Contract sprayers and small farms need a crop-spraying hexacopter drone for plots that a tractor cannot enter: terraces, wet paddies and narrow strips between trees. One operator flies it all day, refilling the tank and changing packs at the field edge. Two people lift it out of a pickup.

Customers already own battery packs and chargers, so the aircraft must use those packs: 22.2 V, 16 Ah, 73 x 195 x 76 mm, 2.075 kg, with a keyed two-pole socket on one end. It must also take standard ISO 8169 flat-fan spray tips.

It works outdoors at 0 to 40 °C in its own chemical mist, and is hosed down at low pressure each evening.

We are a small assembler with our own machining and benches. Suppliers for sheet metal, castings, plastics, composites, rubber, printing and electronics are within reach.

| Need | Target or limit |
|---|---|
| Yearly volume | 300 |
| Tank and payload | 10 L, 10 kg |
| Hovering time, full tank, one set of packs | 0.17 h (10 min) |
| Power while hovering full, so that a small field generator keeps up | about 3.5 kW |
| Span over the turning rotors, for narrow take-off strips | 2.2 m at most |
| Stowed size, in a pickup bed | 1.1 x 1.1 x 0.65 m at most |
| Mass with packs, tank empty | 20 kg at most |
| Spray rate | 3 L/min at least |
| Swath, nozzles 1.5 m above the crop | about 4 m |
| Level landing, full tank | 2 g without lasting bend |
| Cost to build, without packs | aim for USD 3,000 |

**Design reasoning**

**What six rotors must lift**

My mass budget is 16.1 kg empty with packs, so 26.1 kg full. Counting every piece and wire, I fear up to 18.4 kg, an estimate until it is weighed. I therefore check loads at 28.4 kg, or 279 N. That is 46.4 N per rotor hovering. For climbing and gusts I want nearly double, so each arm is sized for 82 N.

Rotor size comes from the span. Six discs with 80 mm between them fill 2.2 m at 680 mm diameter. That would leave no slack, lengthen each arm by 70 mm and call for taller legs. I take 610 mm discs on a 690 mm radius: 2 x 690 + 610 = 1,990 mm.

Hovering takes about 1.26 N m at 4,000 rpm for 44 N, so 1.33 N m for 46.4 N, and 82 N takes 2.4 N m at 5,500 rpm. A direct-drive outrunner does this without gears. With a stator 15 mm long, rated 1.3 N m lasting, the aircraft would weigh up to 27.7 kg and hover at 1.30 N m, with nothing in hand. By length alone, 20 mm should give 1.3 x 20 / 15 = 1.73 N m. I take a 20 mm motor rated 1.6 N m lasting and 2.5 N m peak, which leaves 20%. The longer motors add 0.66 kg in all and cost more.

Two packs in series give 44.4 V. In parallel they would carry 160 A instead of 80 A, with four times the loss in the same lead. Six drives at 13 A, plus 1.8 A for pump and electronics, make 79.8 A, or 3.54 kW. Over 0.17 h that is 13.6 Ah of the 16. This holds at 44 N a rotor; at 46.4 N each drive takes 14.1 A, which makes 86.3 A, 3.83 kW and 14.7 Ah.

**Folding without loading the latch**

The arms must shrink. Folded sideways by 90° at a joint 345 mm out, they would still be about 1.05 m across, only 50 mm inside the limit. Folded much farther, each motor would run into the next joint, which is also 345 mm away. An upright pin would also have to carry the whole thrust moment across its lugs. I fold the arms downward instead.

The pin lies 22 mm under the tube's axis. Full thrust makes 82 N x 0.345 m = 28 N m, which presses the end faces together. With the pin on top, a latch 45 mm away would have to hold 630 N. Here it holds only the arm's weight, about 4.6 N m by estimate, or 102 N, and twice that in a 2 g landing. The lever's hook wedges on an eccentric stud that is reset as it wears, and a sprung ball keeps the lever shut. Two squeezed polyurethane washers brake an arm that is let go.

Folding sets the leg height. The pin is 443 mm above ground and the arm reaches 398 mm below it, leaving 45 mm. The blades swing back along the arm first. Stowed width is 2 x (345 + 22 + 98.5) = 931 mm.

**Arms and hub**

The outer tube is 30 x 1 mm 6061. At the fold's mouth it sees 82 N x 305 mm = 25 N m on 639 mm³, or 39 MPa. Carbon tube would save about 37 g an arm, 0.22 kg in all, which does not justify its price here. The inner arm must be square at the hub, so that it cannot turn, and round at the fold. I investment cast it in A356 with 1.8 to 2 mm walls; where it becomes round, 440 mm from the rotor, 36 N m on 1,155 mm³ gives 31 MPa.

Two milled clamps hold each root, 42 mm apart along the arm. The moment at the outer one, 82 N x 570 mm = 47 N m, becomes a couple of 1.1 kN. Two 2 mm plates of 7075 close the clamps into a box, cut from sheet with no tooling.

Each speed controller sits under its motor, in the downwash. In the hub it would send three 20 A phase leads through every fold; out here two 13 A leads and a throttle pair pass. They run inside the tubes with slack, because the bore centres move 32 mm apart when the arm folds.

**Carrying liquid and packs**

The tank hangs under the hub from four bent tabs on the landing gear's cross bars. The packs lie in a trough on its top. On the roof they would need a second frame through the canopy; here they share the tabs. Tank, pump and packs at 2 g make 320 N. By estimate their centre lies about 20 mm ahead of the hub's, and the tabs' screws only 24 mm to either side, so the two front tabs carry nearly 150 N each.

Legs, skids and cross bars are one 20 x 1 mm tube, sawn and drilled. A 2 g landing puts 139 N on each leg on average and, with the load's centre forward, about 174 N on a front one. At the socket's mouth the lever is 150 mm, giving at most 26.1 N m on 270 mm³, or 97 MPa. One moulded tee half, used sixteen times, makes all eight joints.

**Spraying**

Nozzles hang under the two side rotors and the two rear ones. The front arms have none, so the aircraft does not fly through their mist. A single 80° fan under each side rotor would span 2 x (0.69 + 1.26) = 3.9 m at its thinnest edges. I fit twin outlets there, tilted 35° each way across the track. Six tips at 0.6 L/min can pass 3.6 L/min at 0.3 MPa; the diaphragm pump is rated 3.5. Rods hang from rubber roots that yield when they strike the crop.

Liquid passes strainer, flow meter and pump, then climbs a leg to three tees under the hub. The 8 mm hoses run outside the arms, where a leak is seen and stays away from the wiring.

**Processes at 300 a year**

The tank is rotomoulded HDPE, since a blow mould would not pay. The covers are vacuum formed from ASA with 3° draft. Each hand of blade, the lamp caps and the tee halves run to 1,800 a year or more, so they are injection moulded. Fold halves and motor clamps start as sawn extrusion, because each keeps one section along its length. The antenna and radar holders are printed in nylon. Motor kits, bearings, pump, nozzle bodies, fittings and avionics are bought.

**Building and mending it**

The lower plate takes leg sockets, distribution board, camera and regulator. Finished arms drop onto it; the avionics deck and upper plate follow. Then come the belly cover, two side frames, the tank, plumbing, canopy, blades and packs. A drive unit comes off its tube after one pin, three screws and its leads, which are freed in the hub, and on four arms the nozzle's hose. Four screws free the canopy.

**Check against the brief**

- Volume, 300: not shown until bench hours are added up; the processes need only modest tooling.
- Tank and payload: thrust met on paper by the motors, 492 N in short bursts against 279 N, but at 6 x 36 = 216 A; packs and 110 A plugs must be shown to bear it. The 10 L is to be tested by filling.
- Hovering time: takes 85% of the charge on paper at 44 N a rotor, and 92% at 46.4 N; to be tested down to the 42 V landing.
- Power: 3.54 kW on paper at 44 N a rotor, but 3.83 kW at 46.4 N, about 10% over the target; to be tested, and mass must come off if it proves so.
- Span: met, 1.99 m of 2.2 m.
- Stowed size: met, 0.93 m across of 1.1 and 0.56 m high to the antenna of 0.65.
- Mass: 16.1 kg budgeted, 18.4 kg at the pessimistic estimate, both without the grips; to be weighed.
- Spray rate: 3.5 L/min by the pump's rating; its curve must show 3 L/min at 0.3 x (3 / 3.6)² = 0.21 MPa plus hose losses, then to be tested with hoses.
- Swath: to be tested, since downwash reshapes the fans.
- Landing: the leg tubes hold on paper, 97 MPa against about 240 at yield; the 2 mm lower plate round the leg sockets, the tank's tabs and inserts and the moulded tees are to be worked out, then tested.
- Packs and tips: tips met, by caps for their 15 mm flange. The packs fit the 156 x 199 mm bay; the buyer must confirm a QS8 socket.
- Heat, mist and washing: the speed controllers are potted and seams lapped with rubber. Varnish for the other boards and seals in the belly's leg slots aren't in the model yet; to be tested with both.
- Cost: not costed; quotes needed before release. Aluminium tube, formed covers and shared tees serve it.
- Handling: two people's lifting waits for the grips; refills and pack changes are to be timed.

Some weak spots stay open; the missing fuses and grips must be cured first. The arm feeds have no fuses, so a chafed lead could start a fire. Each needs one at the distribution board, its rating worked out to carry full thrust and still clear a short before the lead burns. The tank hangs mostly on its two front tabs; unless the sums clear them, these must move forward. Pulling a pack plug is the only hard isolator; the buyer must say whether that will do. The motors' 1.6 N m is a rating on paper, and one that overheats can bring the aircraft down; a bench run in 40 °C air must prove it. Folded arms must not be used as handles: the stop bears only about 210 N at the motor, by estimate. The side frames need two lifting grips that are easier to reach than the arms, at places to be tried with the arms folded. For the road, six loose foam holders go with each aircraft, each slotted for one rotor's two folded blades and strapped to its arm.

The model below still lacks the fuses, the grips, the foam holders, the boards' varnish and the leg slots' seals. I will not release it for building until all these and the quotes are in, the open sums are done and the motor has passed its bench run.

design.py (build123d, millimetres) builds the pieces and their assembly, and ends with product, the parts list, where each made piece names the folder of its shop programs. Its other words: bodies: what moves as one, the first standing still; joins: how the copies of a body hold; joints: a tree, each at 0 in the pose drawn; stops: copies that meet at the end of a range; followers: pushed along until they touch; order: each copy with the way it comes from, and how far; show: about six seconds of the product at work; carries: the load of its use; yearly: how many are made in a year; spec: the ratings, loads, sizes and flows of such a product; drives: what moves each axis; tools: tool points with their payload; balances: it walks, flies, swims or balances; harnesses: wires and cables with their ends, holds and runs, cut to length; tolerances: datums, sizes and fits that matter, by piece. Part 1 of 4:

FILE: design.py
"""Six-rotor crop sprayer with a 10 L tank and arms that fold down."""

import functools
import math

from build123d import *


# ---- Layout. An arm's frame has x outward and z up, from the hub's centre at the height of the tubes.
ARMS, ARM_STEP = range(6), 60
ARM_Z, FOLD_R, ROTOR_R = 465, 345, 690
ROTOR_HEADINGS = (-15, -20, 38, 85, -28, -62)
NOZZLE_ARMS, TWIN_ARMS, MAST_ARM, FRONT_ARMS = (0, 1, 2, 3), (0, 3), 3, (4, 5)
PITCH = {2.5: 0.45, 3: 0.5, 4: 0.7, 5: 0.8}
CLEAR = {2.5: 2.7, 3: 3.4, 4: 4.5, 5: 5.5}
TAP_RUNOUT, LEAD_IN, EDGE_BREAK, RUBBER_GRIP, SLIP_PLAY, CLAMP_PLAY = 1.5, 0.5, 0.3, 0.6, 0.2, 0.1

# ---- Hub
PLATE_T, PLATE_R, PLATE_HALF, PLATE_CORNER = 2, 128, 36, 6
OPENING_D = 136
ROOT_W, ROOT_CORNER = 34, 3.5
CLAMP_W, CLAMP_H, CLAMP_T, CLAMP_CORNER, CLAMP_SCREW_Y = 50, 42, 12, 1, 21
CLAMP_RS, CLAMP_SLIT, CLAMP_SLIT_Z, CLAMP_THREAD = (78, 120), 2, 12.5, 9
FLOOR_Z, CEILING_Z = ARM_Z - CLAMP_H / 2, ARM_Z + CLAMP_H / 2
UNDER_Z, TOP_Z = FLOOR_Z - PLATE_T, CEILING_Z + PLATE_T
SEAL_R, SEAL_L, SEAL_WALL, SEAL_SQUEEZE = 133, 9, 3.2, 0.6
POST_ANGLES, POST_R, POST_W, POST_H = (30, 150, 210, 330), 120, 16, 25
POST_SCREW_X, POST_SCREW_Y, POST_THREAD, COVER_SCREW_DROP = 4, 4.5, 7.5, 20

# ---- Covers. Heights are from their seam.
SEAM_Z, COVER_R, COVER_HALF, COVER_WALL, COVER_DRAFT, COVER_CORNER = 457, 140, 27, 1.6, 3, 8
BELLY_SIDE, BELLY_DEPTH, BELLY_CHAMFER = 28, 36.6, 16
BELLY_Z = SEAM_Z - BELLY_DEPTH
SEAM_GAP, FORMED_OVER = 0.5, 0.25  # room for the trimmed rims, and for a formed wall that runs thick
LEG_SLOT_X, LEG_SLOT_L, LEG_SLOT_W = 104.5, 34, 27
ROOF = [  # y, then (x, z) of the crown, the spine's edge and foot, the second tier's edge and foot, and the eave
    (-140, [(0, 33), (44, 42), (50, 38), (68, 35), (74, 32), (150, 18)]),
    (-85, [(0, 57), (49, 58), (58, 51), (78, 47), (88, 40), (150, 26)]),
    (-30, [(0, 70), (54, 67), (65, 59), (90, 53), (101, 44), (150, 28)]),
    (30, [(0, 72), (52, 68), (63, 60), (90, 53), (101, 44), (150, 28)]),
    (85, [(0, 61), (38, 59), (48, 52), (76, 47), (86, 40), (150, 25)]),
    (140, [(0, 40), (28, 39), (35, 36), (58, 34), (65, 31), (150, 16)]),
]
RIDGE_SLOPE, RIDGE_DEPTH, FACET = 42, 26, (0.55, 0.3, 0.75)
CROWN_RIB = [(-140, 2, 28), (-85, 5, 58), (-30, 9, 72), (30, 10, 74), (85, 10, 63), (140, 10, 42)]  # y, half width and z of its top
CHEEKS = [  # on the flanks of the spine and of the second tier; a facet cuts each back behind its third station
    [(-140, 42, 31), (-55, 64, 62), (14, 67, 66), (70, 64, 60)],
    [(-140, 66, 31), (-55, 93, 49), (5, 104, 51), (70, 104, 46)],
]
LIP_H, LIP_T, LIP_BITE, NECK_SEAL_L = 7, 1.5, 0.2, 5  # the strip that laps the seam inside, and the camera's seal

# ---- Arms and folds. A fold's origin lies on the tube's axis, where its halves butt.
TUBE_D, TUBE_WALL = 30, 1
TUBE_SEAT_D = TUBE_D + CLAMP_PLAY
BUNG_X, BUNG_L, BUNG_BORE = -16, 6, 7.6
ROOT_R, SQUARE_END_R, ROUND_START_R = 72, 150, 250
ROOT_SIZES = (ROOT_W, ROOT_W, TUBE_D, TUBE_D)
ROOT_BORES = (30.4, 30, 26, 26.4)  # at the four stations of the inner arm, for the cores' draft
FOLD_L, FOLD_D, FOLD_SOCKET, FOLD_BORE = 40, 36, 30, 24
PIVOT_DROP, PIN_D, PIN_PLAY, LUG_R, LUG_TOP, LUG_ROOM = 22, 6, 0.05, 7.5, 5, 7.8
KEEL_W, KEEL_FLAT, KEEL_L, TONGUE_W, RELIEF_Z, RELIEF_R = 22, 11, 22, 10, -12.4, 2
BRAKE_D, BRAKE_T, BRAKE_ROOM, BORE_CHAMFER = 15, 1, 0.8, 1.5  # a squeezed washer on each side of the tongue brakes the arm
FORK_SLOT = TONGUE_W + 2 * BRAKE_ROOM
RIB_W, RIB_Z, SADDLE_Z = 12, 19.5, 23
SADDLES = {-1: (12, 18), 1: (16.5, 20.5)}  # where the top of each half's saddle ends, and its foot
EAR_Y, EAR_H, SLIT, PINCH_X, PINCH_Y, LOCATOR_X, LOCATOR_D = 25, 13, 1.5, 31, 21.3, 26, 3.2
FOLD_BLEND, FOLD_RANGE = 6, 92
PIN_HEAD_D, PIN_HEAD_H, PIN_END_PLAY, PIN_TAIL = 9, 2, 0.3, 2.5
PIN_GROOVE_D, PIN_GROOVE_W = 4, 0.75  # for a DIN 6799 clip, size 4
STUD_X, STUD_D, STUD_SHOULDER, STUD_THREAD, STUD_HEAD_D, STUD_HEAD_H = 5.5, 6, 5, 8, 10, 3
LATCH_T, LATCH_L, LATCH_W, LATCH_TIP, LATCH_HOOK_L, LATCH_BACK, LATCH_THROW, LATCH_RANGE = 4, 38, 14, 8, 22, 10.5, 0.8, 270
CAM_D, CAM_OFFSET, CAM_BORE, CAM_HEAD_H, CAM_FLATS, LATCH_DRAW = 7, 0.3, 4.1, 1.5, 8, 0.04
DETENT_X, DETENT_D, DETENT_PRESS, DETENT_L, DETENT_BALL, DETENT_STROKE, DETENT_HOLE = 12.5, 5, 0.09, 6, 4, 1, 3
DETENT_RISE = (DETENT_BALL - math.sqrt(DETENT_BALL ** 2 - DETENT_HOLE ** 2)) / 2

# ---- Drive unit. Its origin is where the rotor's axis meets the tube's.
MOUNT_X0, MOUNT_X1, MOUNT_D, MOUNT_BORE, TUBE_END_X = -38, 37, 35, 27, 14
MOUNT_TOP, FLANGE_T, WEB_W = 17.5, 2.5, 26
MOUNT_EAR_W, MOUNT_EAR_Z, MOUNT_EAR_X0, MOUNT_SCREW_Z, MOUNT_SCREW_XS = 16, -27, -28, -22, (-20, 0, 20)
SIGHT_XS, SIGHT_D, KEY_GROOVE_D, MOUNT_THREAD = (-6, 6, 31), 2.5, 6.4, 6
CLOCK_PIN_L, CLOCK_PIN_WALL = 4, 0.5  # ISO 8752 spring pin through the first side hole and the tube
WAY_X, WAY_L, WAY_W, WAY_CORNER = 22, 14, 20, 4
BOX_X, BOX_L, BOX_W, BOX_H, BOX_CORNER = -14, 100, 46, 15.5, 3
BOX_WALL, BOX_FLOOR, BOX_BOSS_R, BOX_BLEND = 2, 3.5, 3.5, 3.2
BOX_SCREW_X, BOX_SCREW_Y, HOOD_SCREW_X, HOOD_THREAD = 18.5, 19.5, -59, 8
LID_T, WINDOW_L, WINDOW_W, WINDOW_CORNER = 5, 9, 20, 2  # the window for the phase header
SUNK_HEAD_D = 9  # countersink for ISO 10642 M4
HOOD_X, HOOD_L, HOOD_H, HOOD_W, HOOD_WALL, HOOD_EAR_H, HOOD_ROOM_W = -52, 24, 11.5, 32, 2, 8, 26
ESC_GAP, BOARD_T, ESC_SCREWS = 0.6, 1.6, [(-58, -12.3), (-58, 12.3), (-26, -17), (-26, 17), (29.5, 18)]
LAND_W, LAND_H, LAND_BLEND, ESC_PAD_X, ESC_PAD_L, ESC_PAD_W, ESC_PAD_T = 5, 0.8, 2.1, -40.5, 19, 39, 1
PHASE_X, PHASE_PITCH, PHASE_HOLE, HEADER_PIN_D, HEADER_T, HEADER_W, HEADER_POST = -54, 5, 3.5, 3.2, 6, 16, 5.5
CAN_D, CAN_L, CAN_LIFT, CAN_BEND, CAN_PITCH, CAN_LEG_D, CAN_HOLE = 8, 20, 2.2, 2, 3.5, 0.6, 0.8
CAN_X, CAN_ROWS_APART, CAN_Y, CAN_STEP = 7, 4, 3, 8.6  # two rows of three lie leg to leg over the low parts
TAIL_L, TAIL_DEPTH, TAIL_ROOMS = 1.2, 2.3, [(PHASE_X, 0, 6.5, 16.5), (CAN_X, CAN_Y, 9, 26)]
POTTING_H, SEALANT_L, THICK_LEAD_D, THIN_LEAD_D = 7.5, 16, 3.7, 1.2
FEED_X, FEED_PITCH, FEED_HOLE, SIGNAL_X, SIGNAL_PITCH = 19.5, 7.2, 3, 25.5, 4
LID_Z = MOUNT_TOP + BOX_H
MOTOR_Z = LID_Z + LID_T
ESC_Z = MOUNT_TOP + BOX_FLOOR
ESC_TOP_Z = ESC_Z + BOARD_T
LAMP_D, LAMP_L, LAMP_WALL, LAMP_EDGE, LAMP_TAB_T, LAMP_SCREW_Y, LAMP_DRAFT = 33, 15, 2.5, 4, 3, 4.5, 2
LAMP_RIBS, LAMP_RIB_R, LAMP_RIB_L, LAMP_RIB_W, LAMP_RIB_H, LAMP_EYE_D = 12, 8.5, 6, 1.6, 0.5, 8
LAMP_BOARD_D, LAMP_PLAY, LAMP_SEAT, LAMP_KEY_W, LAMP_KEY_R, LAMP_PADS = 29.4, 0.2, 1.8, 6, 17, (-2, -6)

# ---- Motor. Heights are from the underside of its base.
MOTOR_D, MOTOR_H, MOTOR_PCD = 76, 36, 32
BASE_T, BASE_RIM_H, RIM_BORE, BASE_HUB_D, BASE_HUB_H, SPIGOT_D, SPIGOT_H = 2.5, 5, 71, 40, 7.5, 25, 28.5
BEARING_BORE, BEARING_D, BEARING_W, BEARING_RING_D = 8, 19, 6, 11.5  # ball bearing 698
BEARING_SEAT_D = BEARING_D + 0.02  # a slip fit for retaining compound
LOWER_BEARING_Z, BASE_BORE, NOTCH_W, NOTCH_R = 3, 16.5, 16, 23
STATOR_D, STATOR_H, STATOR_YOKE_D, SLOTS, COIL_RISE, BOND_GAP = 62, 20, 42, 24, 3, 0.04
LEAD_BLOCK, LEAD_BLOCK_T = (-26, 0, -4.8), 4.4
RING_Z, RING_STEP_Z, RING_STEP_D, RING_BORE, MAGNETS, MAGNET_W, AIR_GAP = 6, 24.5, 73, 70, 28, 6, 0.5
RING_PRESS, RING_SEAT_BAND = 0.1, (-0.03, 0)  # the warmed bell is shrunk on; its seat is bored under size, so that it stays tight when hot
BELL_TOP_T, BELL_PAD_D, BELL_PAD_Z, BELL_NOSE_D, BELL_EDGE = 3, 41, 30, 11, 1.5
VENTS, VENT_Z, BASE_VENT_Z, VENT_H, VENT_R, VENT_CUTTER = 12, 30, 1.8, 2, 41.5, 16
SHAFT_HEAD_D, SHAFT_HEAD_H, SHAFT_END_Z, SHAFT_PRESS, PILOT_PLAY = 12, 2, 0.6, 0.025, 0.1
SNAP_GROOVE_D, SNAP_GROOVE_W, SNAP_T, SNAP_D = 7.6, 0.9, 0.8, 11  # DIN 471, size 8

# ---- Propeller, 24 x 8.8 inch. Heights are from the top of the bell.
PROP_D, BLADE_PIVOT_R = 610, 22
HUB_BAR_W, HUB_BAR_H, HUB_DISC_D, HUB_DISC_T, HUB_PCD, HUB_SCREW_ANGLES = 20, 7.5, 42, 3, 33, (60, 120, 240, 300)
PILLAR_L, HUB_BLEND, STRAP_T, BLADE_RANGE = 19, 5.5, 3, 105
BLADE_ROOT_D, BLADE_EYE_T, BLADE_BOSS_D, BLADE_ROOT_T = 24, 6, 15, 7  # the eye's 102 mm2 carry 1.95 kN at 5500 rpm
WASHER_D, WASHER_T, BUSH_D, BUSH_BORE, BUSH_PLAY = 18, 1, 8, 4.2, 0.2
BUSH_SEAT, BUSH_SEAT_D, WAVE_H = 1.2, 8.03, 1  # WAVE_H: a DIN 137 wave washer as fitted
BLADE_Z, STRAP_Z = HUB_BAR_H + WASHER_T + BLADE_ROOT_T / 2, HUB_BAR_H + 2 * WASHER_T + BLADE_ROOT_T + WAVE_H
BUSH_L = STRAP_Z - HUB_BAR_H + 2 * BUSH_SEAT
BLADE_EDGE, GATE_FLAT = 1, 0.3  # blunt edges that fill in the mould
BLADE = [  # distance from the pivot, chord, share of it ahead of the axis, pitch angle, thickness, camber
    (4, 18, 0.5, 0, 5.5, 0), (14, 19, 0.5, 0, 5.5, 0), (26, 25, 0.46, 10, 5, 0.2), (42, 40, 0.4, 20, 4.5, 0.6),
    (60, 52, 0.37, 22, 4.4, 1), (82, 54, 0.36, 19, 4.3, 1.1), (110, 51, 0.36, 15, 4, 1.1), (145, 45, 0.37, 12, 3.6, 0.9),
    (180, 39, 0.38, 10, 3.2, 0.8), (215, 33, 0.39, 8.5, 2.8, 0.6), (245, 28, 0.39, 7.5, 2.4, 0.5), (268, 22, 0.34, 7, 2, 0.4),
    (PROP_D / 2 - BLADE_PIVOT_R, 12, 0.1, 6.5, 1.5, 0.2),
]

# ---- Nozzles, in the drive unit's frame
BOOT_L, BOOT_W, BOOT_T, BOOT_H, BOOT_D, BOOT_TIP_D, BOOT_SOCKET = 31, 18, 3, 31, 17, 15, 22
BOOT_SCREWS = [(-11, 4.5), (11, -4.5)]
ROD_D, ROD_WALL, ROD_L, ROD_SOCKET = 12, 1, 122, 12
ROD_TOP_Z = MOUNT_EAR_Z - BOOT_H + BOOT_SOCKET
NOZZLE_Z, NOZZLE_L, NOZZLE_BOSS = ROD_TOP_Z - ROD_L, 45, 6.5
ROD_SLOT_Z, ROD_SLOT_L, ROD_SLOT_W = 82, 30, 7
TAIL_HOSE_D, REDUCER_X, REDUCER_L, REDUCER_D, REDUCER_TIE_X, TIE_W, TIE_T = 6, -60, 35, 13, -84, 3.6, 1
TIP_THREAD_D, TIP_PITCH, TIP_THREAD_L, TIP_CAP_D, TIP_CAP_L, TIP_WINGS = 18, 1.5, 9, 24, 16, 32
TIP_FLANGE_D, TIP_FLANGE_T, TIP_D, TIP_NOSE, TIP_FLATS, FAN_SKEW = 15, 1.5, 10, 3, 7, 8  # ISO 8169 tip; the skew lets a twin's fans pass each other
TWIN_ANGLE, TWIN_FORK_Z, TWIN_REACH, TWIN_NECK_D, TWIN_NECK_L = 35, 3, 29, 12, 3.5

# ---- Landing gear. Lengths along a leg are from the skid's axis.
LEG_D, LEG_WALL, LEG_Y, SPLAY, SKID_X, SKID_L = 20, 1, 48, 21, 258, 390
SLEEVE_D, SLEEVE_L, SLEEVE_Y, PLUG_L, PLUG_HEAD = 30, 125, 64, 12, 4
SKID_Z = SLEEVE_D / 2
CROSSBAR_AT, BOLT_HOLE = 257, 4.2
TEE_WALL, TEE_L, TEE_STEM, TEE_BOLT, TEE_BOSS_D, TEE_BOSS, TEE_GAP, TUBE_START = 3, 28, 36, 24, 9, 13.5, 0.5, 10.5
SOCKET_L, SOCKET_D, SOCKET_HEAD_D, SOCKET_HEAD_L, SOCKET_FLOOR = 40, 25, 32, 13, 16
SOCKET_BOLT, SOCKET_FLATS, SOCKET_SLIT, SOCKET_SLIT_L, SOCKET_SCREW, SOCKET_THREAD = 31, 24, 3, 14, 7.5, 7

# ---- Tank. Heights are from the ledges that it hangs by.
LEDGE_Z, TANK_WALL, TANK_EDGE, TANK_BLEND = 236, 3, 12, 6
TANK_PLAN = [(38, -200), (112, -128), (148, -80), (148, 72), (94, 122)]
TANK_FRONT = [(54, -130), (152, -26), (152, -6), (134, 52), (104, 90)]
TANK_FLOOR, TANK_TOP, TANK_SLOPE, SLOPE_Y, TANK_NOSE_Y = -126, 86, 33, -12, -280
TANK_REAR = [(88, TANK_FLOOR), (128, -56), (128, 62), (55, TANK_TOP)]
BED_Z, BED_HALF, BED_FLARE = 68, 78, 37
RECESS_X, RECESS_HALF = 120, 64
LUG_SIDE, LUG_FRONT = [(94, 40), (119, 40), (117, 83), (104, 83)], [(62, 40), (40, 83)]
NECK_Y, NECK_Z, NECK_LEAN, NECK_D, NECK_PITCH, NECK_THREAD, MOUTH_D = -202, 101, 12, 92, 3, 15, 78
OUTLET_Y, OUTLET_D, OUTLET_L, OUTLET_PITCH, OUTLET_THREAD, OUTLET_BORE = 52, 36, 18, 2, 13, 21
BEAD_D, BEAD_W, BEAD_H = 29, 1.5, 0.8  # the outlet neck seals by a narrow bead
STRAINER_D, STRAINER_L = 20, 34
NECK_L, NECK_HOLE, OUTLET_HOLE, OUTLET_FLANGE_D, WELD_PLAY = 16, 82, 25, 42, 0.2
INSERT_D, INSERT_HEAD_D, INSERT_L, INSERT_THREAD = 10, 15, 12, 10  # spun into a countersunk seat
CAP_D, CAP_H, CAP_TOP, CAP_FLUTES, CAP_FLUTE_D, CAP_FLUTE_DEPTH, CAP_DISH_D, CAP_DISH, GASKET_T = 102, 20, 5, 12, 20, 2, 40, 1.5, 2
CAP_FIELD_D, CAP_FIELD_W, CAP_FIELD = 90, 20, 1
GASKET_SQUEEZE, SPONGE_T, SPONGE_SQUEEZE, CAP_RELIEF = 0.3, 3, 0.9, 4
VENT_HOLE, VENT_D, VENT_HEAD, VENT_BARB = 6, 14, 3, 0.8
VENT_BORE, VENT_PORT_D, VENT_PORT_Z = 2, 1.5, 1.2  # the breather's air way
DRAIN_CAP_D, DRAIN_CAP_H, DRAIN_CAP_FLOOR = 44, 21, 9
G14_D, G14_PITCH = 13.157, 1.337  # G1/4
ELBOW_DROP, ELBOW_REACH, METER_L = 15, 20, 52
TAB_T, TAB_W, TAB_BEND, TAB_RISE, TAB_SCREW_X, TAB_END_X = 3, 40, 3, 8, 134, 126
TRAY_W, TRAY_Y0, TRAY_Y1, TRAY_CORNER, TRAY_SCREW_YS = 148, -130, 99, 10, (-122, 91)
TRAY_EAR_W, TRAY_STOP_H, TRAY_RELIEF = 22, 14, 3
TRAY_SLOT_L, TRAY_SLOT_W, TRAY_SLOT_STEP, MAT_T = 48, 12, 30, 2
PACK_W, PACK_L, PACK_H, PACK_Y, PACK_EDGE = 73, 195, 76, -14, 4
PLUG_Z, PLUG_PITCH, PLUG_W, PLUG_H, PLUG_KEY, PLUG_NOSE, PLUG_GRIP, PLUG_WALL = 30, 16, 30, 13, 4, 8, 24, 2  # QS8 two-pole plug
PACK_Z = LEDGE_Z + BED_Z + PLATE_T + MAT_T
WEBBING_W, WEBBING_T, BAND_Z = 25, 1.5, 45
PUMP_Y, PUMP_AXIS, PUMP_MOTOR_D, PUMP_MOTOR_L, PUMP_HEAD_L, PUMP_HEAD_W, PUMP_HEAD_H = -110, 28, 38, 62, 48, 44, 36
PUMP_W, PUMP_PORT, PUMP_FOOT_T, PUMP_SCREWS = 76, 38, 2, [(u, v) for u in (-44, -12) for v in (-30, 30)]
HOSE_TEES, HOSE_TEE_D, HOSE_TEE_REACH, HOSE_TEE_EYE = [(0, -62, -90), (82, 0, 0), (-82, 0, 180)], 14, 21, 10
HOSE_D, HOSE_Z, HOSE_TIE_RS, TIE_PLAY = 8, BELLY_Z - HOSE_TEE_D / 2, (235, 450, 530), 0.3
HOSE_SOCKET = 12  # depth of a push-in mouth

# ---- Electrics
VOLTS, ARM_AMPS, REGULATOR_AMPS, MODULE_AMPS = 44.4, 13, 1.5, 0.3  # hovering with a full tank at 44 N a rotor
PHASE_AMPS, PACK_AMPS = 20, len(ARMS) * ARM_AMPS + REGULATOR_AMPS + MODULE_AMPS
PDB_R, PDB_HALF, PDB_SCREW_R, SPACER_L, PILLAR_H, PILLAR_STUD, BELLY_PILLAR_L, HEX_AF = 48, 21, 45, 10, 22, 6, 20, 5.5
PDB_Z = FLOOR_Z + SPACER_L
DECK_Z, DECK_L, DECK_W, PAD_T = PDB_Z + BOARD_T + PILLAR_H, 88, 55, 3
PAD_L, PAD_W, MODULE_Y = 30, 24, 86
CONTROLLER, POWER_MODULE, RECEIVER = (68, 46, 16), (48, 28, 11), (46, 28, 11)
REGULATOR, REGULATOR_Y, REGULATOR_EARS, REGULATOR_EAR_T = (47, 34, 24), 108, 56, 2
EXIT_R, EXIT_ANGLES, EXIT_D, MAIN_EXIT, MAIN_EXIT_D, GROMMET_WALL = 66, (30, 90, 150, 210, 330), 12, (-12, 0), 28, 1.5
MAIN_LEAD_D, MAIN_LEAD_PITCH, MAIN_LEAD_HOLE = 7.2, 14, 5.4
SENSOR_CABLE_D, AERIAL_D, SOCKET_DROP = 3.3, 1.4, 5
CONTROLLER_PORTS = {"flow": (-22, 1), "radio": (-7.5, 1), "pump": (7.5, 1), "gnss": (-22, -1), "power": (-7.5, -1), "throttle": (7.5, -1), "radar": (22, -1)}
REAR_PILLARS = [(-45, 78), (45, 78)]

# ---- Sensors
CAMERA_Z, CAMERA_Y, CAMERA_W, CAMERA_H, CAMERA_L = 459, -126, 74, 25, 18
CAMERA_NECK, CAMERA_SCREW_X, CAMERA_LAMP_X, CAMERA_LAMP_D = (30, 18, 10), 10, 25, 14
BRACKET_T, BRACKET_W, BRACKET_H, BRACKET_FOOT, BRACKET_SCREW_Y, BRACKET_EYE = 2, 32, 24, 20, 14, 9
MAST_R, MAST_D, MAST_Z, MAST_L, ANTENNA_D, ANTENNA_H, ANTENNA_SOCKET = 186, 5, 24, 62, 50, 12, 9
FOOT_L, FOOT_W, FOOT_CORNER, FOOT_SOCKET_D, FOOT_SOCKET_Z, FOOT_EAR_W, FOOT_EAR_Z, FOOT_BOLT_Z = 12, 39, 10, 10, 38, 10, -29, -24.5
FOOT_SCREW_Z, FOOT_NUT_Y, NUT_H, SET_SCREW_L = 32, -6.3, 2.4, 6  # the nut lies trapped in a slot
RADAR_AT, RADAR, RADAR_SCREW_X, SADDLE_W, SADDLE_T, SADDLE_GAP = 100, (46, 20, 44), 15, 14, 4, 4
HOLDER_AT, HOLDER_REACH, HOLDER_H, HOLDER_WALL, HOLDER_BOLT_Y, DIPOLE_D, DIPOLE_L = 400, 50, 12, 3, -17, 9, 85


def sin(angle):
    return math.sin(math.radians(angle))


def cos(angle):
    return math.cos(math.radians(angle))


def tan(angle):
    return math.tan(math.radians(angle))


def turned(x, y, angle):
    return x * cos(angle) - y * sin(angle), x * sin(angle) + y * cos(angle)


# ---- Places that follow from the sizes
SIDES = (-1, 1)
UP, DOWN, FRONT, REAR, LEFT, RIGHT = (0, 0, 1), (0, 0, -1), (0, -1, 0), (0, 1, 0), (-1, 0, 0), (1, 0, 0)
ON_BASE = (Align.CENTER, Align.CENTER, Align.MIN)
INNER_ARM_L = FOLD_R - FOLD_L + FOLD_SOCKET - ROOT_R
REDUCER_Z = -(TUBE_D + REDUCER_D) / 2
NOZZLE_SCREW, FOOT_SCREW = (-ROD_D / 2 - NOZZLE_BOSS, 0, ROD_SOCKET / 2), (0, -MAST_D / 2 - SET_SCREW_L, FOOT_SCREW_Z)
TUBE_START_R = FOLD_R + FOLD_L - FOLD_SOCKET
TUBE_L = ROTOR_R + TUBE_END_X - TUBE_START_R
LEG_SPAN = (UNDER_Z - SKID_Z) / cos(SPLAY)
LEG_TOP_X = SKID_X - LEG_SPAN * sin(SPLAY)
LEG_L = math.floor(LEG_SPAN - SOCKET_FLOOR - TUBE_START)
CROSSBAR_L = 2 * (LEG_Y - TUBE_START)
COVER_FLAT = COVER_R * cos(ARM_STEP / 2) + COVER_HALF * sin(ARM_STEP / 2)
COVER_SCREW_R = COVER_FLAT - (CEILING_Z - COVER_SCREW_DROP - SEAM_Z) * tan(COVER_DRAFT)
POST_L = COVER_SCREW_R - COVER_WALL - POST_R
ARM_NOTCH = ROOT_W + 2 * (SEAL_WALL - SEAL_SQUEEZE)
CAMERA_NOTCH = [size + 2 * (SEAL_WALL - SEAL_SQUEEZE) for size in CAMERA_NECK[:2]]
TAB_BOLT = (SKID_X - CROSSBAR_AT * sin(SPLAY) - TEE_BOSS * cos(SPLAY), SKID_Z + CROSSBAR_AT * cos(SPLAY) - TEE_BOSS * sin(SPLAY) - LEDGE_Z)
TAB_HEEL_X, TAB_BOLT_AT = TAB_BOLT[0] + TAB_BOLT[1] * tan(SPLAY), TAB_BOLT[1] / cos(SPLAY)
CLAMP_HOLES = [turned(r, s * CLAMP_SCREW_Y, ARM_STEP * k) for k in ARMS for r in CLAMP_RS for s in SIDES]
STOP_HOLES = [turned(CLAMP_RS[0], 0, ARM_STEP * k) for k in ARMS]
POST_HOLES = [turned(POST_R + POST_SCREW_X, s * POST_SCREW_Y, a) for a in POST_ANGLES for s in SIDES]
SOCKET_HOLES = [turned(LEG_TOP_X + u * SOCKET_SCREW, s * LEG_Y + v * SOCKET_SCREW, a) for a in (0, 180) for s in SIDES for u in SIDES for v in SIDES]
PDB_HOLES = [turned(PDB_SCREW_R, 0, a) for a in POST_ANGLES]
EXITS = [turned(EXIT_R, 0, a) for a in EXIT_ANGLES]
TEE_EYES = [(HOSE_TEE_EYE, s * HOSE_TEE_EYE) for s in SIDES]
TEE_PILLARS = [(x + u, y + v) for x, y, a in HOSE_TEES for u, v in (turned(*eye, a) for eye in TEE_EYES)]
BRACKET_HOLES = [(s * CAMERA_SCREW_X, CAMERA_Y + BRACKET_SCREW_Y) for s in SIDES]
REGULATOR_HOLES = [(s * REGULATOR_EARS / 2, REGULATOR_Y) for s in SIDES]
BOX_HOLES = [(u * BOX_SCREW_X, s * BOX_SCREW_Y) for u in SIDES for s in SIDES]
HOOD_HOLES = [(HOOD_SCREW_X, s * BOX_SCREW_Y) for s in SIDES]
PHASE_PINS = [(PHASE_X, i * PHASE_PITCH) for i in (-1, 0, 1)]
PHASE_LEAD_Z = BASE_HUB_H + LEAD_BLOCK[2]
FEED_PINS = [(FEED_X, s * FEED_PITCH / 2) for s in SIDES]
CANS = [(CAN_X + s * CAN_ROWS_APART / 2, CAN_Y + i * CAN_STEP, 90 - 90 * s) for s in SIDES for i in (-1, 0, 1)]
BASE_VENT_ANGLES = [a for a in range(0, 360, 360 // VENTS) if a != 180]
MOTOR_HOLES = [turned(MOTOR_PCD / 2, 0, 45 + 90 * i) for i in range(4)]
HUB_HOLES = [turned(HUB_PCD / 2, 0, a) for a in HUB_SCREW_ANGLES]
PIVOT_HOLES = [(BLADE_PIVOT_R, 0), (-BLADE_PIVOT_R, 0)]
NECK = Plane((0, NECK_Y, NECK_Z), x_dir=(1, 0, 0), z_dir=(0, -sin(NECK_LEAN), cos(NECK_LEAN)))
PUMP_SEAT = Plane((0, PUMP_Y, TANK_FLOOR + (SLOPE_Y - PUMP_Y) * tan(TANK_SLOPE)), x_dir=(0, -cos(TANK_SLOPE), sin(TANK_SLOPE)), z_dir=(0, -sin(TANK_SLOPE), -cos(TANK_SLOPE)))
LEDGE_SEATS = [Pos(u * TAB_SCREW_X, s * (LEG_Y - TEE_BOLT), 0) for u in SIDES for s in SIDES]
TRAY_SEATS = [Pos(0, y, BED_Z) for y in TRAY_SCREW_YS]
PUMP_SEATS = [PUMP_SEAT.location * Pos(u, v) for u, v in PUMP_SCREWS]
SOCKET_SEAT = Plane((0, 0, 0), x_dir=(cos(SPLAY), 0, -sin(SPLAY)), z_dir=(sin(SPLAY), 0, cos(SPLAY)))


# ---- Features that many pieces share
def at(points, z):
    return [(x, y, z) for x, y in points]


def both_sides(half):
    return [*half, *((-x, y) for x, y in reversed(half) if x)]


def inset(points, by):
    """The corners of an anticlockwise outline whose sides are moved inward."""
    moved = []
    for a, b, c in zip([points[-1], *points], points, [*points[1:], points[0]]):
        u, v = (Vector(b) - Vector(a)).normalized(), (Vector(c) - Vector(b)).normalized()
        reach = by / (1 + u.dot(v))
        moved.append((b[0] - (u.Y + v.Y) * reach, b[1] + (u.X + v.X) * reach))
    return moved


def hub_outline(reach, half):
    """A twelve-sided outline with a flat toward each arm."""
    return [turned(reach, s * half, ARM_STEP * k) for k in ARMS for s in SIDES]


def outline(points, plane=Plane.XZ, corner=0):
    with BuildSketch(plane) as sketch:
        Polygon(*points, align=None)
        if corner:
            fillet(sketch.vertices(), corner)
    return sketch.sketch


def boss(d, length, points, along=UP, mode=Mode.ADD):
    with Locations(*[Plane(p, z_dir=along) for p in points]):
        Cylinder(d / 2, length, align=ON_BASE, mode=mode)


def bore(d, depth, points, along=DOWN):
    boss(d, depth, points, along, Mode.SUBTRACT)


def blind_thread(d, depth, points, along=DOWN):
    bore(d, depth, points, along)
    bore(d - PITCH[d], depth + TAP_RUNOUT, points, along)


def countersink(d, depth, points, along=DOWN):
    """A 90 degree mouth, d across at the face."""
    with Locations(*[Plane(p, z_dir=along) for p in points]):
        Cone(d / 2, d / 2 - depth, depth, align=ON_BASE, mode=Mode.SUBTRACT)


def ring(outside, inside, height):
    with BuildPart() as piece:
        with BuildSketch():
            Circle(outside / 2)
            Circle(inside / 2, mode=Mode.SUBTRACT)
        extrude(amount=height)
    return piece.part


# ---- Hub
def make_lower_plate():
    with BuildPart() as plate:
        extrude(outline(hub_outline(PLATE_R, PLATE_HALF), Plane.XY, PLATE_CORNER), PLATE_T)
        screws = CLAMP_HOLES + SOCKET_HOLES + PDB_HOLES + TEE_PILLARS + REAR_PILLARS + BRACKET_HOLES + REGULATOR_HOLES
        bore(CLEAR[3], PLATE_T, at(screws, PLATE_T))
        bore(EXIT_D, PLATE_T, at(EXITS, PLATE_T))
        bore(MAIN_EXIT_D, PLATE_T, at([MAIN_EXIT], PLATE_T))
    return plate.part


def make_upper_plate():
    with BuildPart() as plate:
        extrude(outline(hub_outline(PLATE_R, PLATE_HALF), Plane.XY, PLATE_CORNER), PLATE_T)
        bore(CLEAR[3], PLATE_T, at(CLAMP_HOLES + STOP_HOLES + POST_HOLES, PLATE_T))
        bore(OPENING_D, PLATE_T, [(0, 0, PLATE_T)])
    return plate.part


def make_root_clamp():
    """A slit frame round the arm's square root; the upper plate's screw on the +y side draws it shut."""
    top = CLAMP_H / 2
    with BuildPart() as clamp:
        with BuildSketch(Plane.YZ):
            RectangleRounded(CLAMP_W, CLAMP_H, CLAMP_CORNER)
            RectangleRounded(ROOT_W + SLIP_PLAY, ROOT_W, ROOT_CORNER, mode=Mode.SUBTRACT)
            with Locations((CLAMP_SCREW_Y, CLAMP_SLIT_Z)):
                Rectangle(CLAMP_W - ROOT_W, CLAMP_SLIT, mode=Mode.SUBTRACT)
        extrude(amount=CLAMP_T / 2, both=True)
        blind_thread(3, CLAMP_THREAD, [(0, s * CLAMP_SCREW_Y, -top) for s in SIDES], UP)
        bore(3, top, [(0, 0, top)])
        blind_thread(3, CLAMP_THREAD, [(0, -CLAMP_SCREW_Y, top), (0, CLAMP_SCREW_Y, CLAMP_SLIT_Z + CLAMP_SLIT / 2)])
        bore(CLEAR[3], top - CLAMP_SLIT_Z, [(0, CLAMP_SCREW_Y, top)])
    return clamp.part


def make_arm_seal():
    with BuildPart() as seal:
        with BuildSketch():
            RectangleRounded(ROOT_W + 2 * SEAL_WALL, ROOT_W + 2 * SEAL_WALL, ROOT_CORNER)
            RectangleRounded(ROOT_W - RUBBER_GRIP, ROOT_W - RUBBER_GRIP, ROOT_CORNER, mode=Mode.SUBTRACT)
        extrude(amount=SEAL_L)
    return seal.part


def make_canopy_post():
    """Hangs under the upper plate; its outer face leans with the canopy's wall."""
    lean = tan(COVER_DRAFT)
    with BuildPart() as post:
        side = [(0, -POST_H), (POST_L + (POST_H - COVER_SCREW_DROP) * lean, -POST_H), (POST_L - COVER_SCREW_DROP * lean, 0), (0, 0)]
        extrude(outline(side), POST_W / 2, both=True)
        blind_thread(3, POST_THREAD, [(POST_SCREW_X, s * POST_SCREW_Y, 0) for s in SIDES])
        blind_thread(3, POST_THREAD, [(POST_L, 0, -COVER_SCREW_DROP)], (-cos(COVER_DRAFT), 0, -sin(COVER_DRAFT)))
    return post.part


def make_avionics_deck():
    with BuildPart() as deck:
        with BuildSketch():
            RectangleRounded(DECK_L, DECK_W, PLATE_CORNER)
        extrude(amount=PLATE_T)
        bore(CLEAR[3], PLATE_T, at(PDB_HOLES, PLATE_T))
    return deck.part


def make_damping_pad():
    with BuildPart() as pad:
        with BuildSketch():
            RectangleRounded(PAD_L, PAD_W, PAD_T)
        extrude(amount=PAD_T)
    return pad.part


def make_distribution_board():
    with BuildPart() as board:
        extrude(outline(hub_outline(PDB_R, PDB_HALF), Plane.XY), BOARD_T)
        bore(3.2, BOARD_T, at(PDB_HOLES, BOARD_T))
        bore(MAIN_LEAD_HOLE, BOARD_T, [(MAIN_EXIT[0], s * MAIN_LEAD_PITCH / 2, BOARD_T) for s in SIDES])
    return board.part


def make_camera_bracket():
    t = BRACKET_T
    with BuildPart() as bracket:
        with BuildSketch(Plane.YZ) as side:
            Polygon((0, 0), (BRACKET_FOOT, 0), (BRACKET_FOOT, t), (t, t), (t, BRACKET_H), (0, BRACKET_H), align=None)
            fillet(side.vertices().sort_by_distance((t, t))[0], t)
            fillet(side.vertices().sort_by_distance((0, 0))[0], 2 * t)
        extrude(amount=BRACKET_W / 2, both=True)
        bore(CLEAR[3], t, [(s * CAMERA_SCREW_X, BRACKET_SCREW_Y, t) for s in SIDES])
        bore(CLEAR[3], t, [(s * CAMERA_SCREW_X, 0, CAMERA_Z - FLOOR_Z) for s in SIDES], (0, 1, 0))
        bore(BRACKET_EYE, t, [(0, 0, CAMERA_Z - FLOOR_Z)], (0, 1, 0))
    return bracket.part


# ---- Covers
def cover_section(z, by, wall):
    return outline(inset(hub_outline(COVER_R, COVER_HALF), by), Plane.XY.offset(z), COVER_CORNER - wall)


def ridge(stations, wall):
    run = RIDGE_DEPTH / tan(RIDGE_SLOPE)
    sections = [outline(inset(both_sides([(half + run, z - RIDGE_DEPTH), (half, z)]), wall), Plane.XZ.offset(-y)) for y, half, z in stations]
    with BuildPart() as body:
        loft(sections)
    return body.part


def cheek(stations, wall):
    y, half, z = stations[2]
    with BuildPart() as body:
        add(ridge(stations, wall))
        for s in SIDES:
            split(bisect_by=Plane((s * half, y, z), z_dir=(s * FACET[0], *FACET[1:])).offset(-wall), keep=Keep.BOTTOM)
    return body.part


@functools.cache
def canopy_body(wall=0, skirt=0):
    """The canopy as a solid, or with wall the room inside it."""
    high = max(row[0][1] for _, row in ROOF) + 10
    with BuildPart() as body:
        loft([outline(inset(both_sides([(row[-1][0], -high), *reversed(row)]), wall), Plane.XZ.offset(-y)) for y, row in ROOF])
        for raised in (ridge(CROWN_RIB, wall), *(cheek(stations, wall) for stations in CHEEKS)):
            add(raised)
        loft([cover_section(z, wall + z * tan(COVER_DRAFT), wall) for z in (-skirt or SEAM_GAP, high)], ruled=True, mode=Mode.INTERSECT)
    return body.part


@functools.cache
def belly_body(wall=0, skirt=0):
    knee = BELLY_SIDE * tan(COVER_DRAFT)
    side = [(-COVER_R, -BELLY_DEPTH), (-BELLY_CHAMFER, -BELLY_DEPTH), (-knee, -BELLY_SIDE), ((skirt + wall) * tan(COVER_DRAFT), skirt + wall), (-COVER_R, skirt + wall)]
    levels = inset(side, wall)[1:4]
    with BuildPart() as body:
        loft([cover_section(z, -x, wall) for x, z in levels], ruled=True)
    return body.part


def cover_notches():
    """The six arms and the camera's neck pass through the seam."""
    with Locations(*[Rot(0, 0, ARM_STEP * k) * Pos(COVER_R, 0, ARM_Z - SEAM_Z) for k in ARMS]):
        Box(SEAL_L, ARM_NOTCH, ARM_NOTCH, mode=Mode.SUBTRACT)
    with Locations((0, -COVER_FLAT, CAMERA_Z - SEAM_Z)):
        Box(CAMERA_NOTCH[0], SEAL_L, CAMERA_NOTCH[1], mode=Mode.SUBTRACT)


def make_canopy():
    with BuildPart() as canopy:
        add(canopy_body())
        add(canopy_body(COVER_WALL, 1), mode=Mode.SUBTRACT)
        cover_notches()
        for a in POST_ANGLES:
            bore(CLEAR[3], 4 * COVER_WALL, at([turned(COVER_SCREW_R + COVER_WALL, 0, a)], CEILING_Z - COVER_SCREW_DROP - SEAM_Z), (-cos(a), -sin(a), 0))
    return canopy.part


def make_belly_cover():
    with BuildPart() as belly:
        add(belly_body())
        add(belly_body(COVER_WALL, 1), mode=Mode.SUBTRACT)
        cover_notches()
        with BuildSketch(Plane.XY.offset(-BELLY_DEPTH)):
            with GridLocations(2 * LEG_SLOT_X, 2 * LEG_Y, 2, 2):
                SlotOverall(LEG_SLOT_L, LEG_SLOT_W)
        extrude(amount=BELLY_DEPTH / 2, mode=Mode.SUBTRACT)
        bore(CLEAR[3], 2 * COVER_WALL, at(TEE_PILLARS + REAR_PILLARS, -BELLY_DEPTH), UP)
        bore(EXIT_D, 2 * COVER_WALL, at(EXITS, -BELLY_DEPTH), UP)
        bore(MAIN_EXIT_D, 2 * COVER_WALL, at([MAIN_EXIT], -BELLY_DEPTH), UP)
    return belly.part


def seam_lip(start):
    """Stuck inside the belly's rim from one arm seal to the next, or from start along the flat; the canopy shuts over its upper half."""
    with BuildPart() as lip:
        with BuildSketch():
            add(cover_section(0, COVER_WALL - LIP_BITE, COVER_WALL - LIP_BITE))
            add(cover_section(0, COVER_WALL - LIP_BITE + LIP_T, COVER_WALL - LIP_BITE + LIP_T), mode=Mode.SUBTRACT)
        extrude(amount=LIP_H / 2, both=True)
        seal = ROOT_W / 2 + SEAL_WALL
        for angle, gap in ((90, seal), (ARM_STEP / 2 - 90, start) if start else (ARM_STEP - 90, seal)):
            split(bisect_by=Plane((0, 0, 0), z_dir=(cos(angle), sin(angle), 0)).offset(gap))
    return lip.part


def make_seam_strip():
    return seam_lip(0)


def make_nose_strip():
    return seam_lip(CAMERA_NECK[0] / 2 + SEAL_WALL)


def make_camera_seal():
    width, height, _ = CAMERA_NECK
    with BuildPart() as seal:
        with BuildSketch():
            RectangleRounded(width + 2 * SEAL_WALL, height + 2 * SEAL_WALL, 2)
            RectangleRounded(width - RUBBER_GRIP, height - RUBBER_GRIP, 2, mode=Mode.SUBTRACT)
        extrude(amount=NECK_SEAL_L)
    return seal.part


# ---- Arms and folds
def root_body(sizes):
    """Square at the hub, running out to round: one size across for each of the four stations."""
    stations = (0, SQUARE_END_R - ROOT_R, ROUND_START_R - ROOT_R, INNER_ARM_L)
    sections = []
    for i, (x, size) in enumerate(zip(stations, sizes)):
        with BuildSketch(Plane.YZ.offset(x)) as section:
            if i < 2:
                RectangleRounded(size, size, ROOT_CORNER - (ROOT_W - size) / 4)
            else:
                with BuildLine():
                    for quarter in range(0, 360, 90):
                        CenterArc((0, 0), size / 2, quarter - 5, 10)
                        CenterArc((0, 0), size / 2, quarter + 5, 80)
                    rim = Face(Wire(edges()))
                add(rim, clean=False)
        sections.append(section.sketch)
    with BuildPart() as body:
        loft(sections, ruled=True)
    return body.part


def make_inner_arm():
    with BuildPart() as arm:
        add(root_body(ROOT_SIZES))
        add(root_body(ROOT_BORES), mode=Mode.SUBTRACT)
        bore(CLEAR[3], ROOT_W / 2, [(CLAMP_RS[0] - ROOT_R, 0, 0)], UP)
        bore(LOCATOR_D, TUBE_D, [(FOLD_R - LOCATOR_X - ROOT_R, 0, 0)], UP)
    return arm.part


def make_outer_tube():
    with BuildPart() as tube:
        boss(TUBE_D, TUBE_L, [(0, 0, 0)], (1, 0, 0))
        bore(TUBE_D - 2 * TUBE_WALL, TUBE_L, [(0, 0, 0)], (1, 0, 0))
        bore(LOCATOR_D, TUBE_D, [(FOLD_R + LOCATOR_X - TUBE_START_R, 0, 0)], UP)
        bore(SIGHT_D, TUBE_D, [(ROTOR_R + SIGHT_XS[0] - TUBE_START_R, 0, 0)], REAR)
    return tube.part


def fold_section():
    """The extruded section of both fold halves: ring, top rib, keel and pinch ears."""
    with BuildSketch(Plane.YZ) as section:
        Circle(FOLD_D / 2)
        Rectangle(RIB_W, SADDLE_Z, align=(Align.CENTER, Align.MIN))
        Rectangle(KEEL_W, PIVOT_DROP + LUG_R, align=(Align.CENTER, Align.MAX))
        Rectangle(EAR_Y, EAR_H, align=(Align.MIN, Align.CENTER))
        Circle(FOLD_BORE / 2, mode=Mode.SUBTRACT)
    return section.sketch


def fold_side(way):
    """A fold half from the side; its socket opens toward way * x."""
    belly, keel = -FOLD_D / 2 - LEAD_IN, -PIVOT_DROP - LUG_R
    top, foot = SADDLES[way]
    corners = [(-LUG_R, keel), (KEEL_FLAT, keel), (KEEL_L, belly), (FOLD_L, belly), (FOLD_L, RIB_Z), (foot, RIB_Z), (top, SADDLE_Z), (-LUG_R, SADDLE_Z)]
    with BuildSketch(Plane.XZ) as side:
        Polygon(*[(way * x, z) for x, z in corners][::way], align=None)
        for (x, z), radius in ((corners[0], LUG_R), (corners[2], FOLD_BLEND), (corners[5], FOLD_BLEND)):
            fillet(side.vertices().sort_by_distance((way * x, z))[0], radius)
    return side.sketch


def fold_half(way):
    with BuildPart() as half:
        extrude(fold_section(), FOLD_L, both=True)
        extrude(fold_side(way), EAR_Y, both=True, mode=Mode.INTERSECT)
        with Locations((-way * LUG_R, 0, LUG_TOP - PIVOT_DROP)):
            Box(2 * LUG_R, 2 * EAR_Y, 2 * FOLD_D, align=ON_BASE, mode=Mode.SUBTRACT)
        mouth, inward = [(way * FOLD_L, 0, 0)], (-way, 0, 0)
        bore(TUBE_SEAT_D, FOLD_SOCKET, mouth, inward)
        countersink(TUBE_SEAT_D + 2 * LEAD_IN, LEAD_IN, mouth, inward)
        countersink(FOLD_BORE + 2 * BORE_CHAMFER, BORE_CHAMFER, [(0, 0, 0)], (way, 0, 0))
        with Locations((0, EAR_Y, 0)):
            Box(2 * FOLD_L, 2 * EAR_Y, SLIT, mode=Mode.SUBTRACT)
        bore(3, EAR_H, [(way * PINCH_X, PINCH_Y, 0)])
        bore(CLEAR[3], EAR_H, [(way * PINCH_X, PINCH_Y, 0)], UP)
        bore(3, SADDLE_Z, [(way * LOCATOR_X, 0, SADDLE_Z)])
        bore(PIN_D, KEEL_W, [(0, -KEEL_W / 2, -PIVOT_DROP)], (0, 1, 0))
    return half.part


def make_fold_fork():
    with BuildPart() as fork:
        add(fold_half(-1))
        with Locations((0, 0, -FOLD_D)):
            Box(2 * (LUG_ROOM + LEAD_IN), FORK_SLOT, FOLD_D, align=ON_BASE, mode=Mode.SUBTRACT)
        bore(5, SADDLE_Z, [(-STUD_X, 0, SADDLE_Z)])
    return fork.part


def make_fold_tongue():
    """The shoulders beside the tongue meet the fork's keel when the arm hangs down."""
    with BuildPart() as tongue:
        add(fold_half(1))
        with BuildSketch(Plane.YZ):
            with Locations(*[(s * (TONGUE_W + KEEL_W) / 2, RELIEF_Z - KEEL_W / 2) for s in SIDES]):
                RectangleRounded(KEEL_W, KEEL_W, RELIEF_R)
        extrude(amount=LUG_ROOM, both=True, mode=Mode.SUBTRACT)
        bore(4, SADDLE_Z, [(STUD_X, 0, SADDLE_Z)])
        bore(DETENT_D, DETENT_L, [(DETENT_X, 0, SADDLE_Z)])
    return tongue.part


def make_fold_washer():
    return ring(BRAKE_D, PIN_D + SLIP_PLAY, BRAKE_T)


def fold_pin_profile():
    r, groove = (PIN_D - PIN_PLAY) / 2, KEEL_W + PIN_END_PLAY
    end = groove + PIN_TAIL
    return [(0, end), (r - LEAD_IN, end), (r, end - LEAD_IN), (r, groove + PIN_GROOVE_W), (PIN_GROOVE_D / 2, groove + PIN_GROOVE_W),
            (PIN_GROOVE_D / 2, groove), (r, groove), (r, 0), (PIN_HEAD_D / 2, 0), (PIN_HEAD_D / 2, -PIN_HEAD_H), (0, -PIN_HEAD_H)]


def make_fold_pin():
    with BuildPart() as pin:
        revolve(outline(fold_pin_profile()), Axis.Z)
    return pin.part


def latch_hook():
    boss_r = LATCH_W / 2
    hook_r = math.hypot(2 * STUD_X, LATCH_THROW - CAM_OFFSET) + CAM_D / 2 - LATCH_DRAW
    reach = math.sqrt(hook_r ** 2 - LATCH_THROW ** 2)
    with BuildSketch() as hook:
        with Locations((0, -LATCH_THROW)):
            Circle(hook_r)
        Rectangle(LATCH_L, LATCH_W, align=(Align.MIN, Align.MAX), mode=Mode.INTERSECT)
        with Locations(((reach + boss_r) / 2, 0)):
            Circle((reach - boss_r) / 2)
    return hook.sketch


def latch_plan():
    boss_r, hook = LATCH_W / 2, latch_hook()
    with BuildSketch() as plan:
        Polygon((0, -boss_r), (LATCH_HOOK_L, -boss_r), (LATCH_L, -LATCH_TIP / 2), (LATCH_L, LATCH_TIP / 2), (STUD_X + DETENT_X, LATCH_BACK), (2 * STUD_X, LATCH_BACK), (0, boss_r), align=None)
        add(hook, mode=Mode.SUBTRACT)
        fillet(plan.vertices().group_by(Axis.Y)[0].sort_by(Axis.X)[0], 1)
        fillet(plan.vertices().group_by(Axis.Y)[-1], LATCH_BACK)
        Circle(boss_r)
        with Locations((LATCH_L, 0)):
            Circle(LATCH_TIP / 2)
    return plan.sketch


def make_latch():
    """Its hook is an arc a little off its pivot, which wedges on the stud and draws the fold shut; a sprung ball then drops into the small hole."""
    with BuildPart() as latch:
        extrude(latch_plan(), LATCH_T)
        bore(STUD_D, LATCH_T, [(0, 0, LATCH_T)])
        bore(DETENT_HOLE, LATCH_T, [(STUD_X + DETENT_X, 0, LATCH_T)])
    return latch.part

def make_latch_stud():
    """An eccentric: turned by its flats until the latch draws, and again as the hook wears, then locked by its screw."""
    with BuildPart() as stud:
        boss(CAM_D, STUD_SHOULDER, [(0, 0, 0)])
        with BuildSketch(Plane.XY.offset(STUD_SHOULDER)):
            Circle(STUD_HEAD_D / 2)
            Rectangle(STUD_HEAD_D + 1, CAM_FLATS, mode=Mode.INTERSECT)
        extrude(amount=CAM_HEAD_H)
        bore(CAM_BORE, STUD_SHOULDER + CAM_HEAD_H, [(0, CAM_OFFSET, 0)], UP)
    return stud.part


def make_detent_body():
    with BuildPart() as body:
        boss(DETENT_D + DETENT_PRESS, DETENT_L, [(0, 0, 0)], DOWN)
        bore(DETENT_BALL + PIN_PLAY, DETENT_BALL + PIN_PLAY, [(0, 0, 0)])
    return body.part


def make_detent_ball():
    with BuildPart() as ball:
        Sphere(DETENT_BALL / 2)
    return ball.part


def make_cable_bung():
    """Grips the arm's leads before their solder joints, and shuts the tube against spray."""
    return ring(TUBE_D - 2 * TUBE_WALL + RUBBER_GRIP, BUNG_BORE, BUNG_L)


# ---- Drive unit
def mount_section():
    with BuildSketch(Plane.YZ.offset(MOUNT_X0)) as section:
        Rectangle(WEB_W, MOUNT_TOP, align=(Align.CENTER, Align.MIN))
        with Locations((0, MOUNT_TOP)):
            Rectangle(BOX_W, FLANGE_T, align=(Align.CENTER, Align.MAX))
        Rectangle(MOUNT_EAR_W, -MOUNT_EAR_Z, align=(Align.CENTER, Align.MAX))
        Circle(MOUNT_D / 2)
        Circle(MOUNT_BORE / 2, mode=Mode.SUBTRACT)
    return section.sketch


def cable_way():
    with BuildSketch() as way:
        with Locations((WAY_X, 0)):
            RectangleRounded(WAY_L, WAY_W, WAY_CORNER)
    return way.sketch


def make_motor_clamp():
    length = MOUNT_X1 - MOUNT_X0
    with BuildPart() as clamp:
        extrude(mount_section(), length)
        bore(TUBE_SEAT_D, TUBE_END_X - MOUNT_X0, [(MOUNT_X0, 0, 0)], (1, 0, 0))
        countersink(TUBE_SEAT_D + 2 * LEAD_IN, LEAD_IN, [(MOUNT_X0, 0, 0)], (1, 0, 0))
        with Locations((MOUNT_X0, 0, MOUNT_EAR_Z)):
            Box(2 * (MOUNT_EAR_X0 - MOUNT_X0), MOUNT_EAR_W, -MOUNT_EAR_Z - MOUNT_D / 2, align=ON_BASE, mode=Mode.SUBTRACT)
            Box(2 * length, SLIT, -MOUNT_EAR_Z, align=ON_BASE, mode=Mode.SUBTRACT)
        extrude(cable_way(), MOUNT_TOP, mode=Mode.SUBTRACT)
        bore(CLEAR[3], FLANGE_T, at(BOX_HOLES, MOUNT_TOP))
        bore(KEY_GROOVE_D, MOUNT_D, at(BOX_HOLES, MOUNT_TOP - FLANGE_T))
        pinch = [(x, 0, MOUNT_SCREW_Z) for x in MOUNT_SCREW_XS]
        bore(CLEAR[3], MOUNT_EAR_W, pinch, (0, 1, 0))
        bore(3, MOUNT_EAR_W, pinch, (0, -1, 0))
        bore(SIGHT_D, BOX_W, [(x, -BOX_W / 2, 0) for x in SIGHT_XS], (0, 1, 0))
        blind_thread(3, MOUNT_THREAD, at(BOOT_SCREWS, MOUNT_EAR_Z), UP)
        blind_thread(3, MOUNT_THREAD, [(MOUNT_X1, s * LAMP_SCREW_Y, MOUNT_SCREW_Z) for s in SIDES], (-1, 0, 0))
    return clamp.part


def box_outline():
    with BuildSketch() as plan:
        with Locations((BOX_X, 0)):
            RectangleRounded(BOX_L, BOX_W, BOX_CORNER)
    return plan.sketch


def box_room(gap=0):
    """The pocket of the controller box, round its six screw bosses; with gap, the outline of the board."""
    x0, x1, side = BOX_X - BOX_L / 2 + BOX_WALL, BOX_X + BOX_L / 2 - BOX_WALL, BOX_W / 2 - BOX_WALL
    narrow = BOX_SCREW_Y - BOX_BOSS_R
    run = side - narrow
    edge = [(x0, narrow), (HOOD_SCREW_X + BOX_BOSS_R, narrow), (HOOD_SCREW_X + BOX_BOSS_R + run, side)]
    for x in (-BOX_SCREW_X, BOX_SCREW_X):
        edge += [(x - BOX_WALL - run, side), (x - BOX_WALL, narrow), (x + BOX_WALL, narrow), (x + BOX_WALL + run, side)]
    edge.append((x1, side))
    return outline(inset([*((x, -y) for x, y in edge), *reversed(edge)], gap), Plane.XY, BOX_BLEND)


def box_recess():
    """The floor between the lands that the board is screwed on; each land runs out to the side wall."""
    with BuildSketch() as recess:
        add(box_room())
        with Locations(*[(x, y + math.copysign(LAND_W, y)) for x, y in ESC_SCREWS]):
            SlotCenterToCenter(2 * LAND_W, LAND_W, rotation=90, mode=Mode.SUBTRACT)
        offset(amount=-LAND_BLEND)
        offset(amount=LAND_BLEND)
    return recess.sketch


def tail_room(x, y, length, width):
    """Room under the board for soldered pins."""
    with BuildSketch() as room:
        with Locations((x, y)):
            RectangleRounded(length, width, LAND_BLEND)
    return room.sketch


def make_controller_box():
    with BuildPart() as box:
        extrude(box_outline(), BOX_H)
        extrude(Pos(0, 0, BOX_FLOOR) * box_room(), BOX_H, mode=Mode.SUBTRACT)
        extrude(cable_way(), BOX_FLOOR, mode=Mode.SUBTRACT)
        extrude(Pos(0, 0, BOX_FLOOR) * box_recess(), LAND_H, DOWN, mode=Mode.SUBTRACT)
        for room in TAIL_ROOMS:
            extrude(Pos(0, 0, BOX_FLOOR) * tail_room(*room), -TAIL_DEPTH, mode=Mode.SUBTRACT)
        bore(CLEAR[3], BOX_H, at(BOX_HOLES, BOX_H))
        blind_thread(3, HOOD_THREAD, at(HOOD_HOLES, BOX_H))
        bore(2.5, BOX_FLOOR, at(ESC_SCREWS, BOX_FLOOR))
    return box.part


def make_thermal_pad():
    """Lies under the bridge; the four screws round it squeeze it to the height of the lands."""
    with BuildPart() as pad:
        with BuildSketch():
            RectangleRounded(ESC_PAD_L, ESC_PAD_W, BOX_CORNER)
        extrude(amount=ESC_PAD_T)
    return pad.part


def make_speed_controller_board():
    with BuildPart() as board:
        extrude(box_room(ESC_GAP), BOARD_T)
        bore(CLEAR[2.5], BOARD_T, at(ESC_SCREWS, BOARD_T))
        bore(FEED_HOLE, BOARD_T, at(FEED_PINS, BOARD_T))
        bore(PHASE_HOLE, BOARD_T, at(PHASE_PINS, BOARD_T))
        bore(CAN_HOLE, BOARD_T, [(x, y + s * CAN_PITCH / 2, BOARD_T) for x, y, _ in CANS for s in SIDES])
    return board.part


def make_link_capacitor():
    """A radial can on bent legs; the origin lies between them on the board, and it points along x."""
    axis = CAN_LIFT + CAN_D / 2
    with BuildPart() as can:
        boss(CAN_D, CAN_L, [(CAN_BEND, 0, axis)], RIGHT)
        boss(CAN_LEG_D, axis + BOARD_T + TAIL_L, [(0, s * CAN_PITCH / 2, axis) for s in SIDES], DOWN)
        with Locations(*[(CAN_BEND, s * CAN_PITCH / 2, axis) for s in SIDES]):
            Box(CAN_BEND + CAN_HOLE / 2, CAN_HOLE, CAN_LEG_D, align=(Align.MAX, Align.CENTER, Align.CENTER))
    return can.part


def make_phase_header():
    """Its body reaches through the lid, so that the motor's leads are soldered to its posts in the open."""
    high = MOTOR_Z - ESC_TOP_Z
    with BuildPart() as header:
        with Locations((PHASE_X, 0, 0)):
            Box(HEADER_T, HEADER_W, high, align=ON_BASE)
        boss(HEADER_PIN_D, TAIL_L + BOARD_T + high + HEADER_POST, at(PHASE_PINS, high + HEADER_POST), DOWN)
    return header.part


def make_board_potting():
    """Poured over the board and the cans' legs; it also runs round the board's edge and fills the room below"""
    can, header = make_link_capacitor(), make_phase_header()
    with BuildPart() as potting:
        extrude(box_room(), POTTING_H)
        with Locations(*[Pos(x, y) * Rot(0, 0, a) for x, y, a in CANS]):
            add(can, mode=Mode.SUBTRACT)
        add(header, mode=Mode.SUBTRACT)
        bore(4.5, 2.5, at(ESC_SCREWS, 0), UP)
    return potting.part
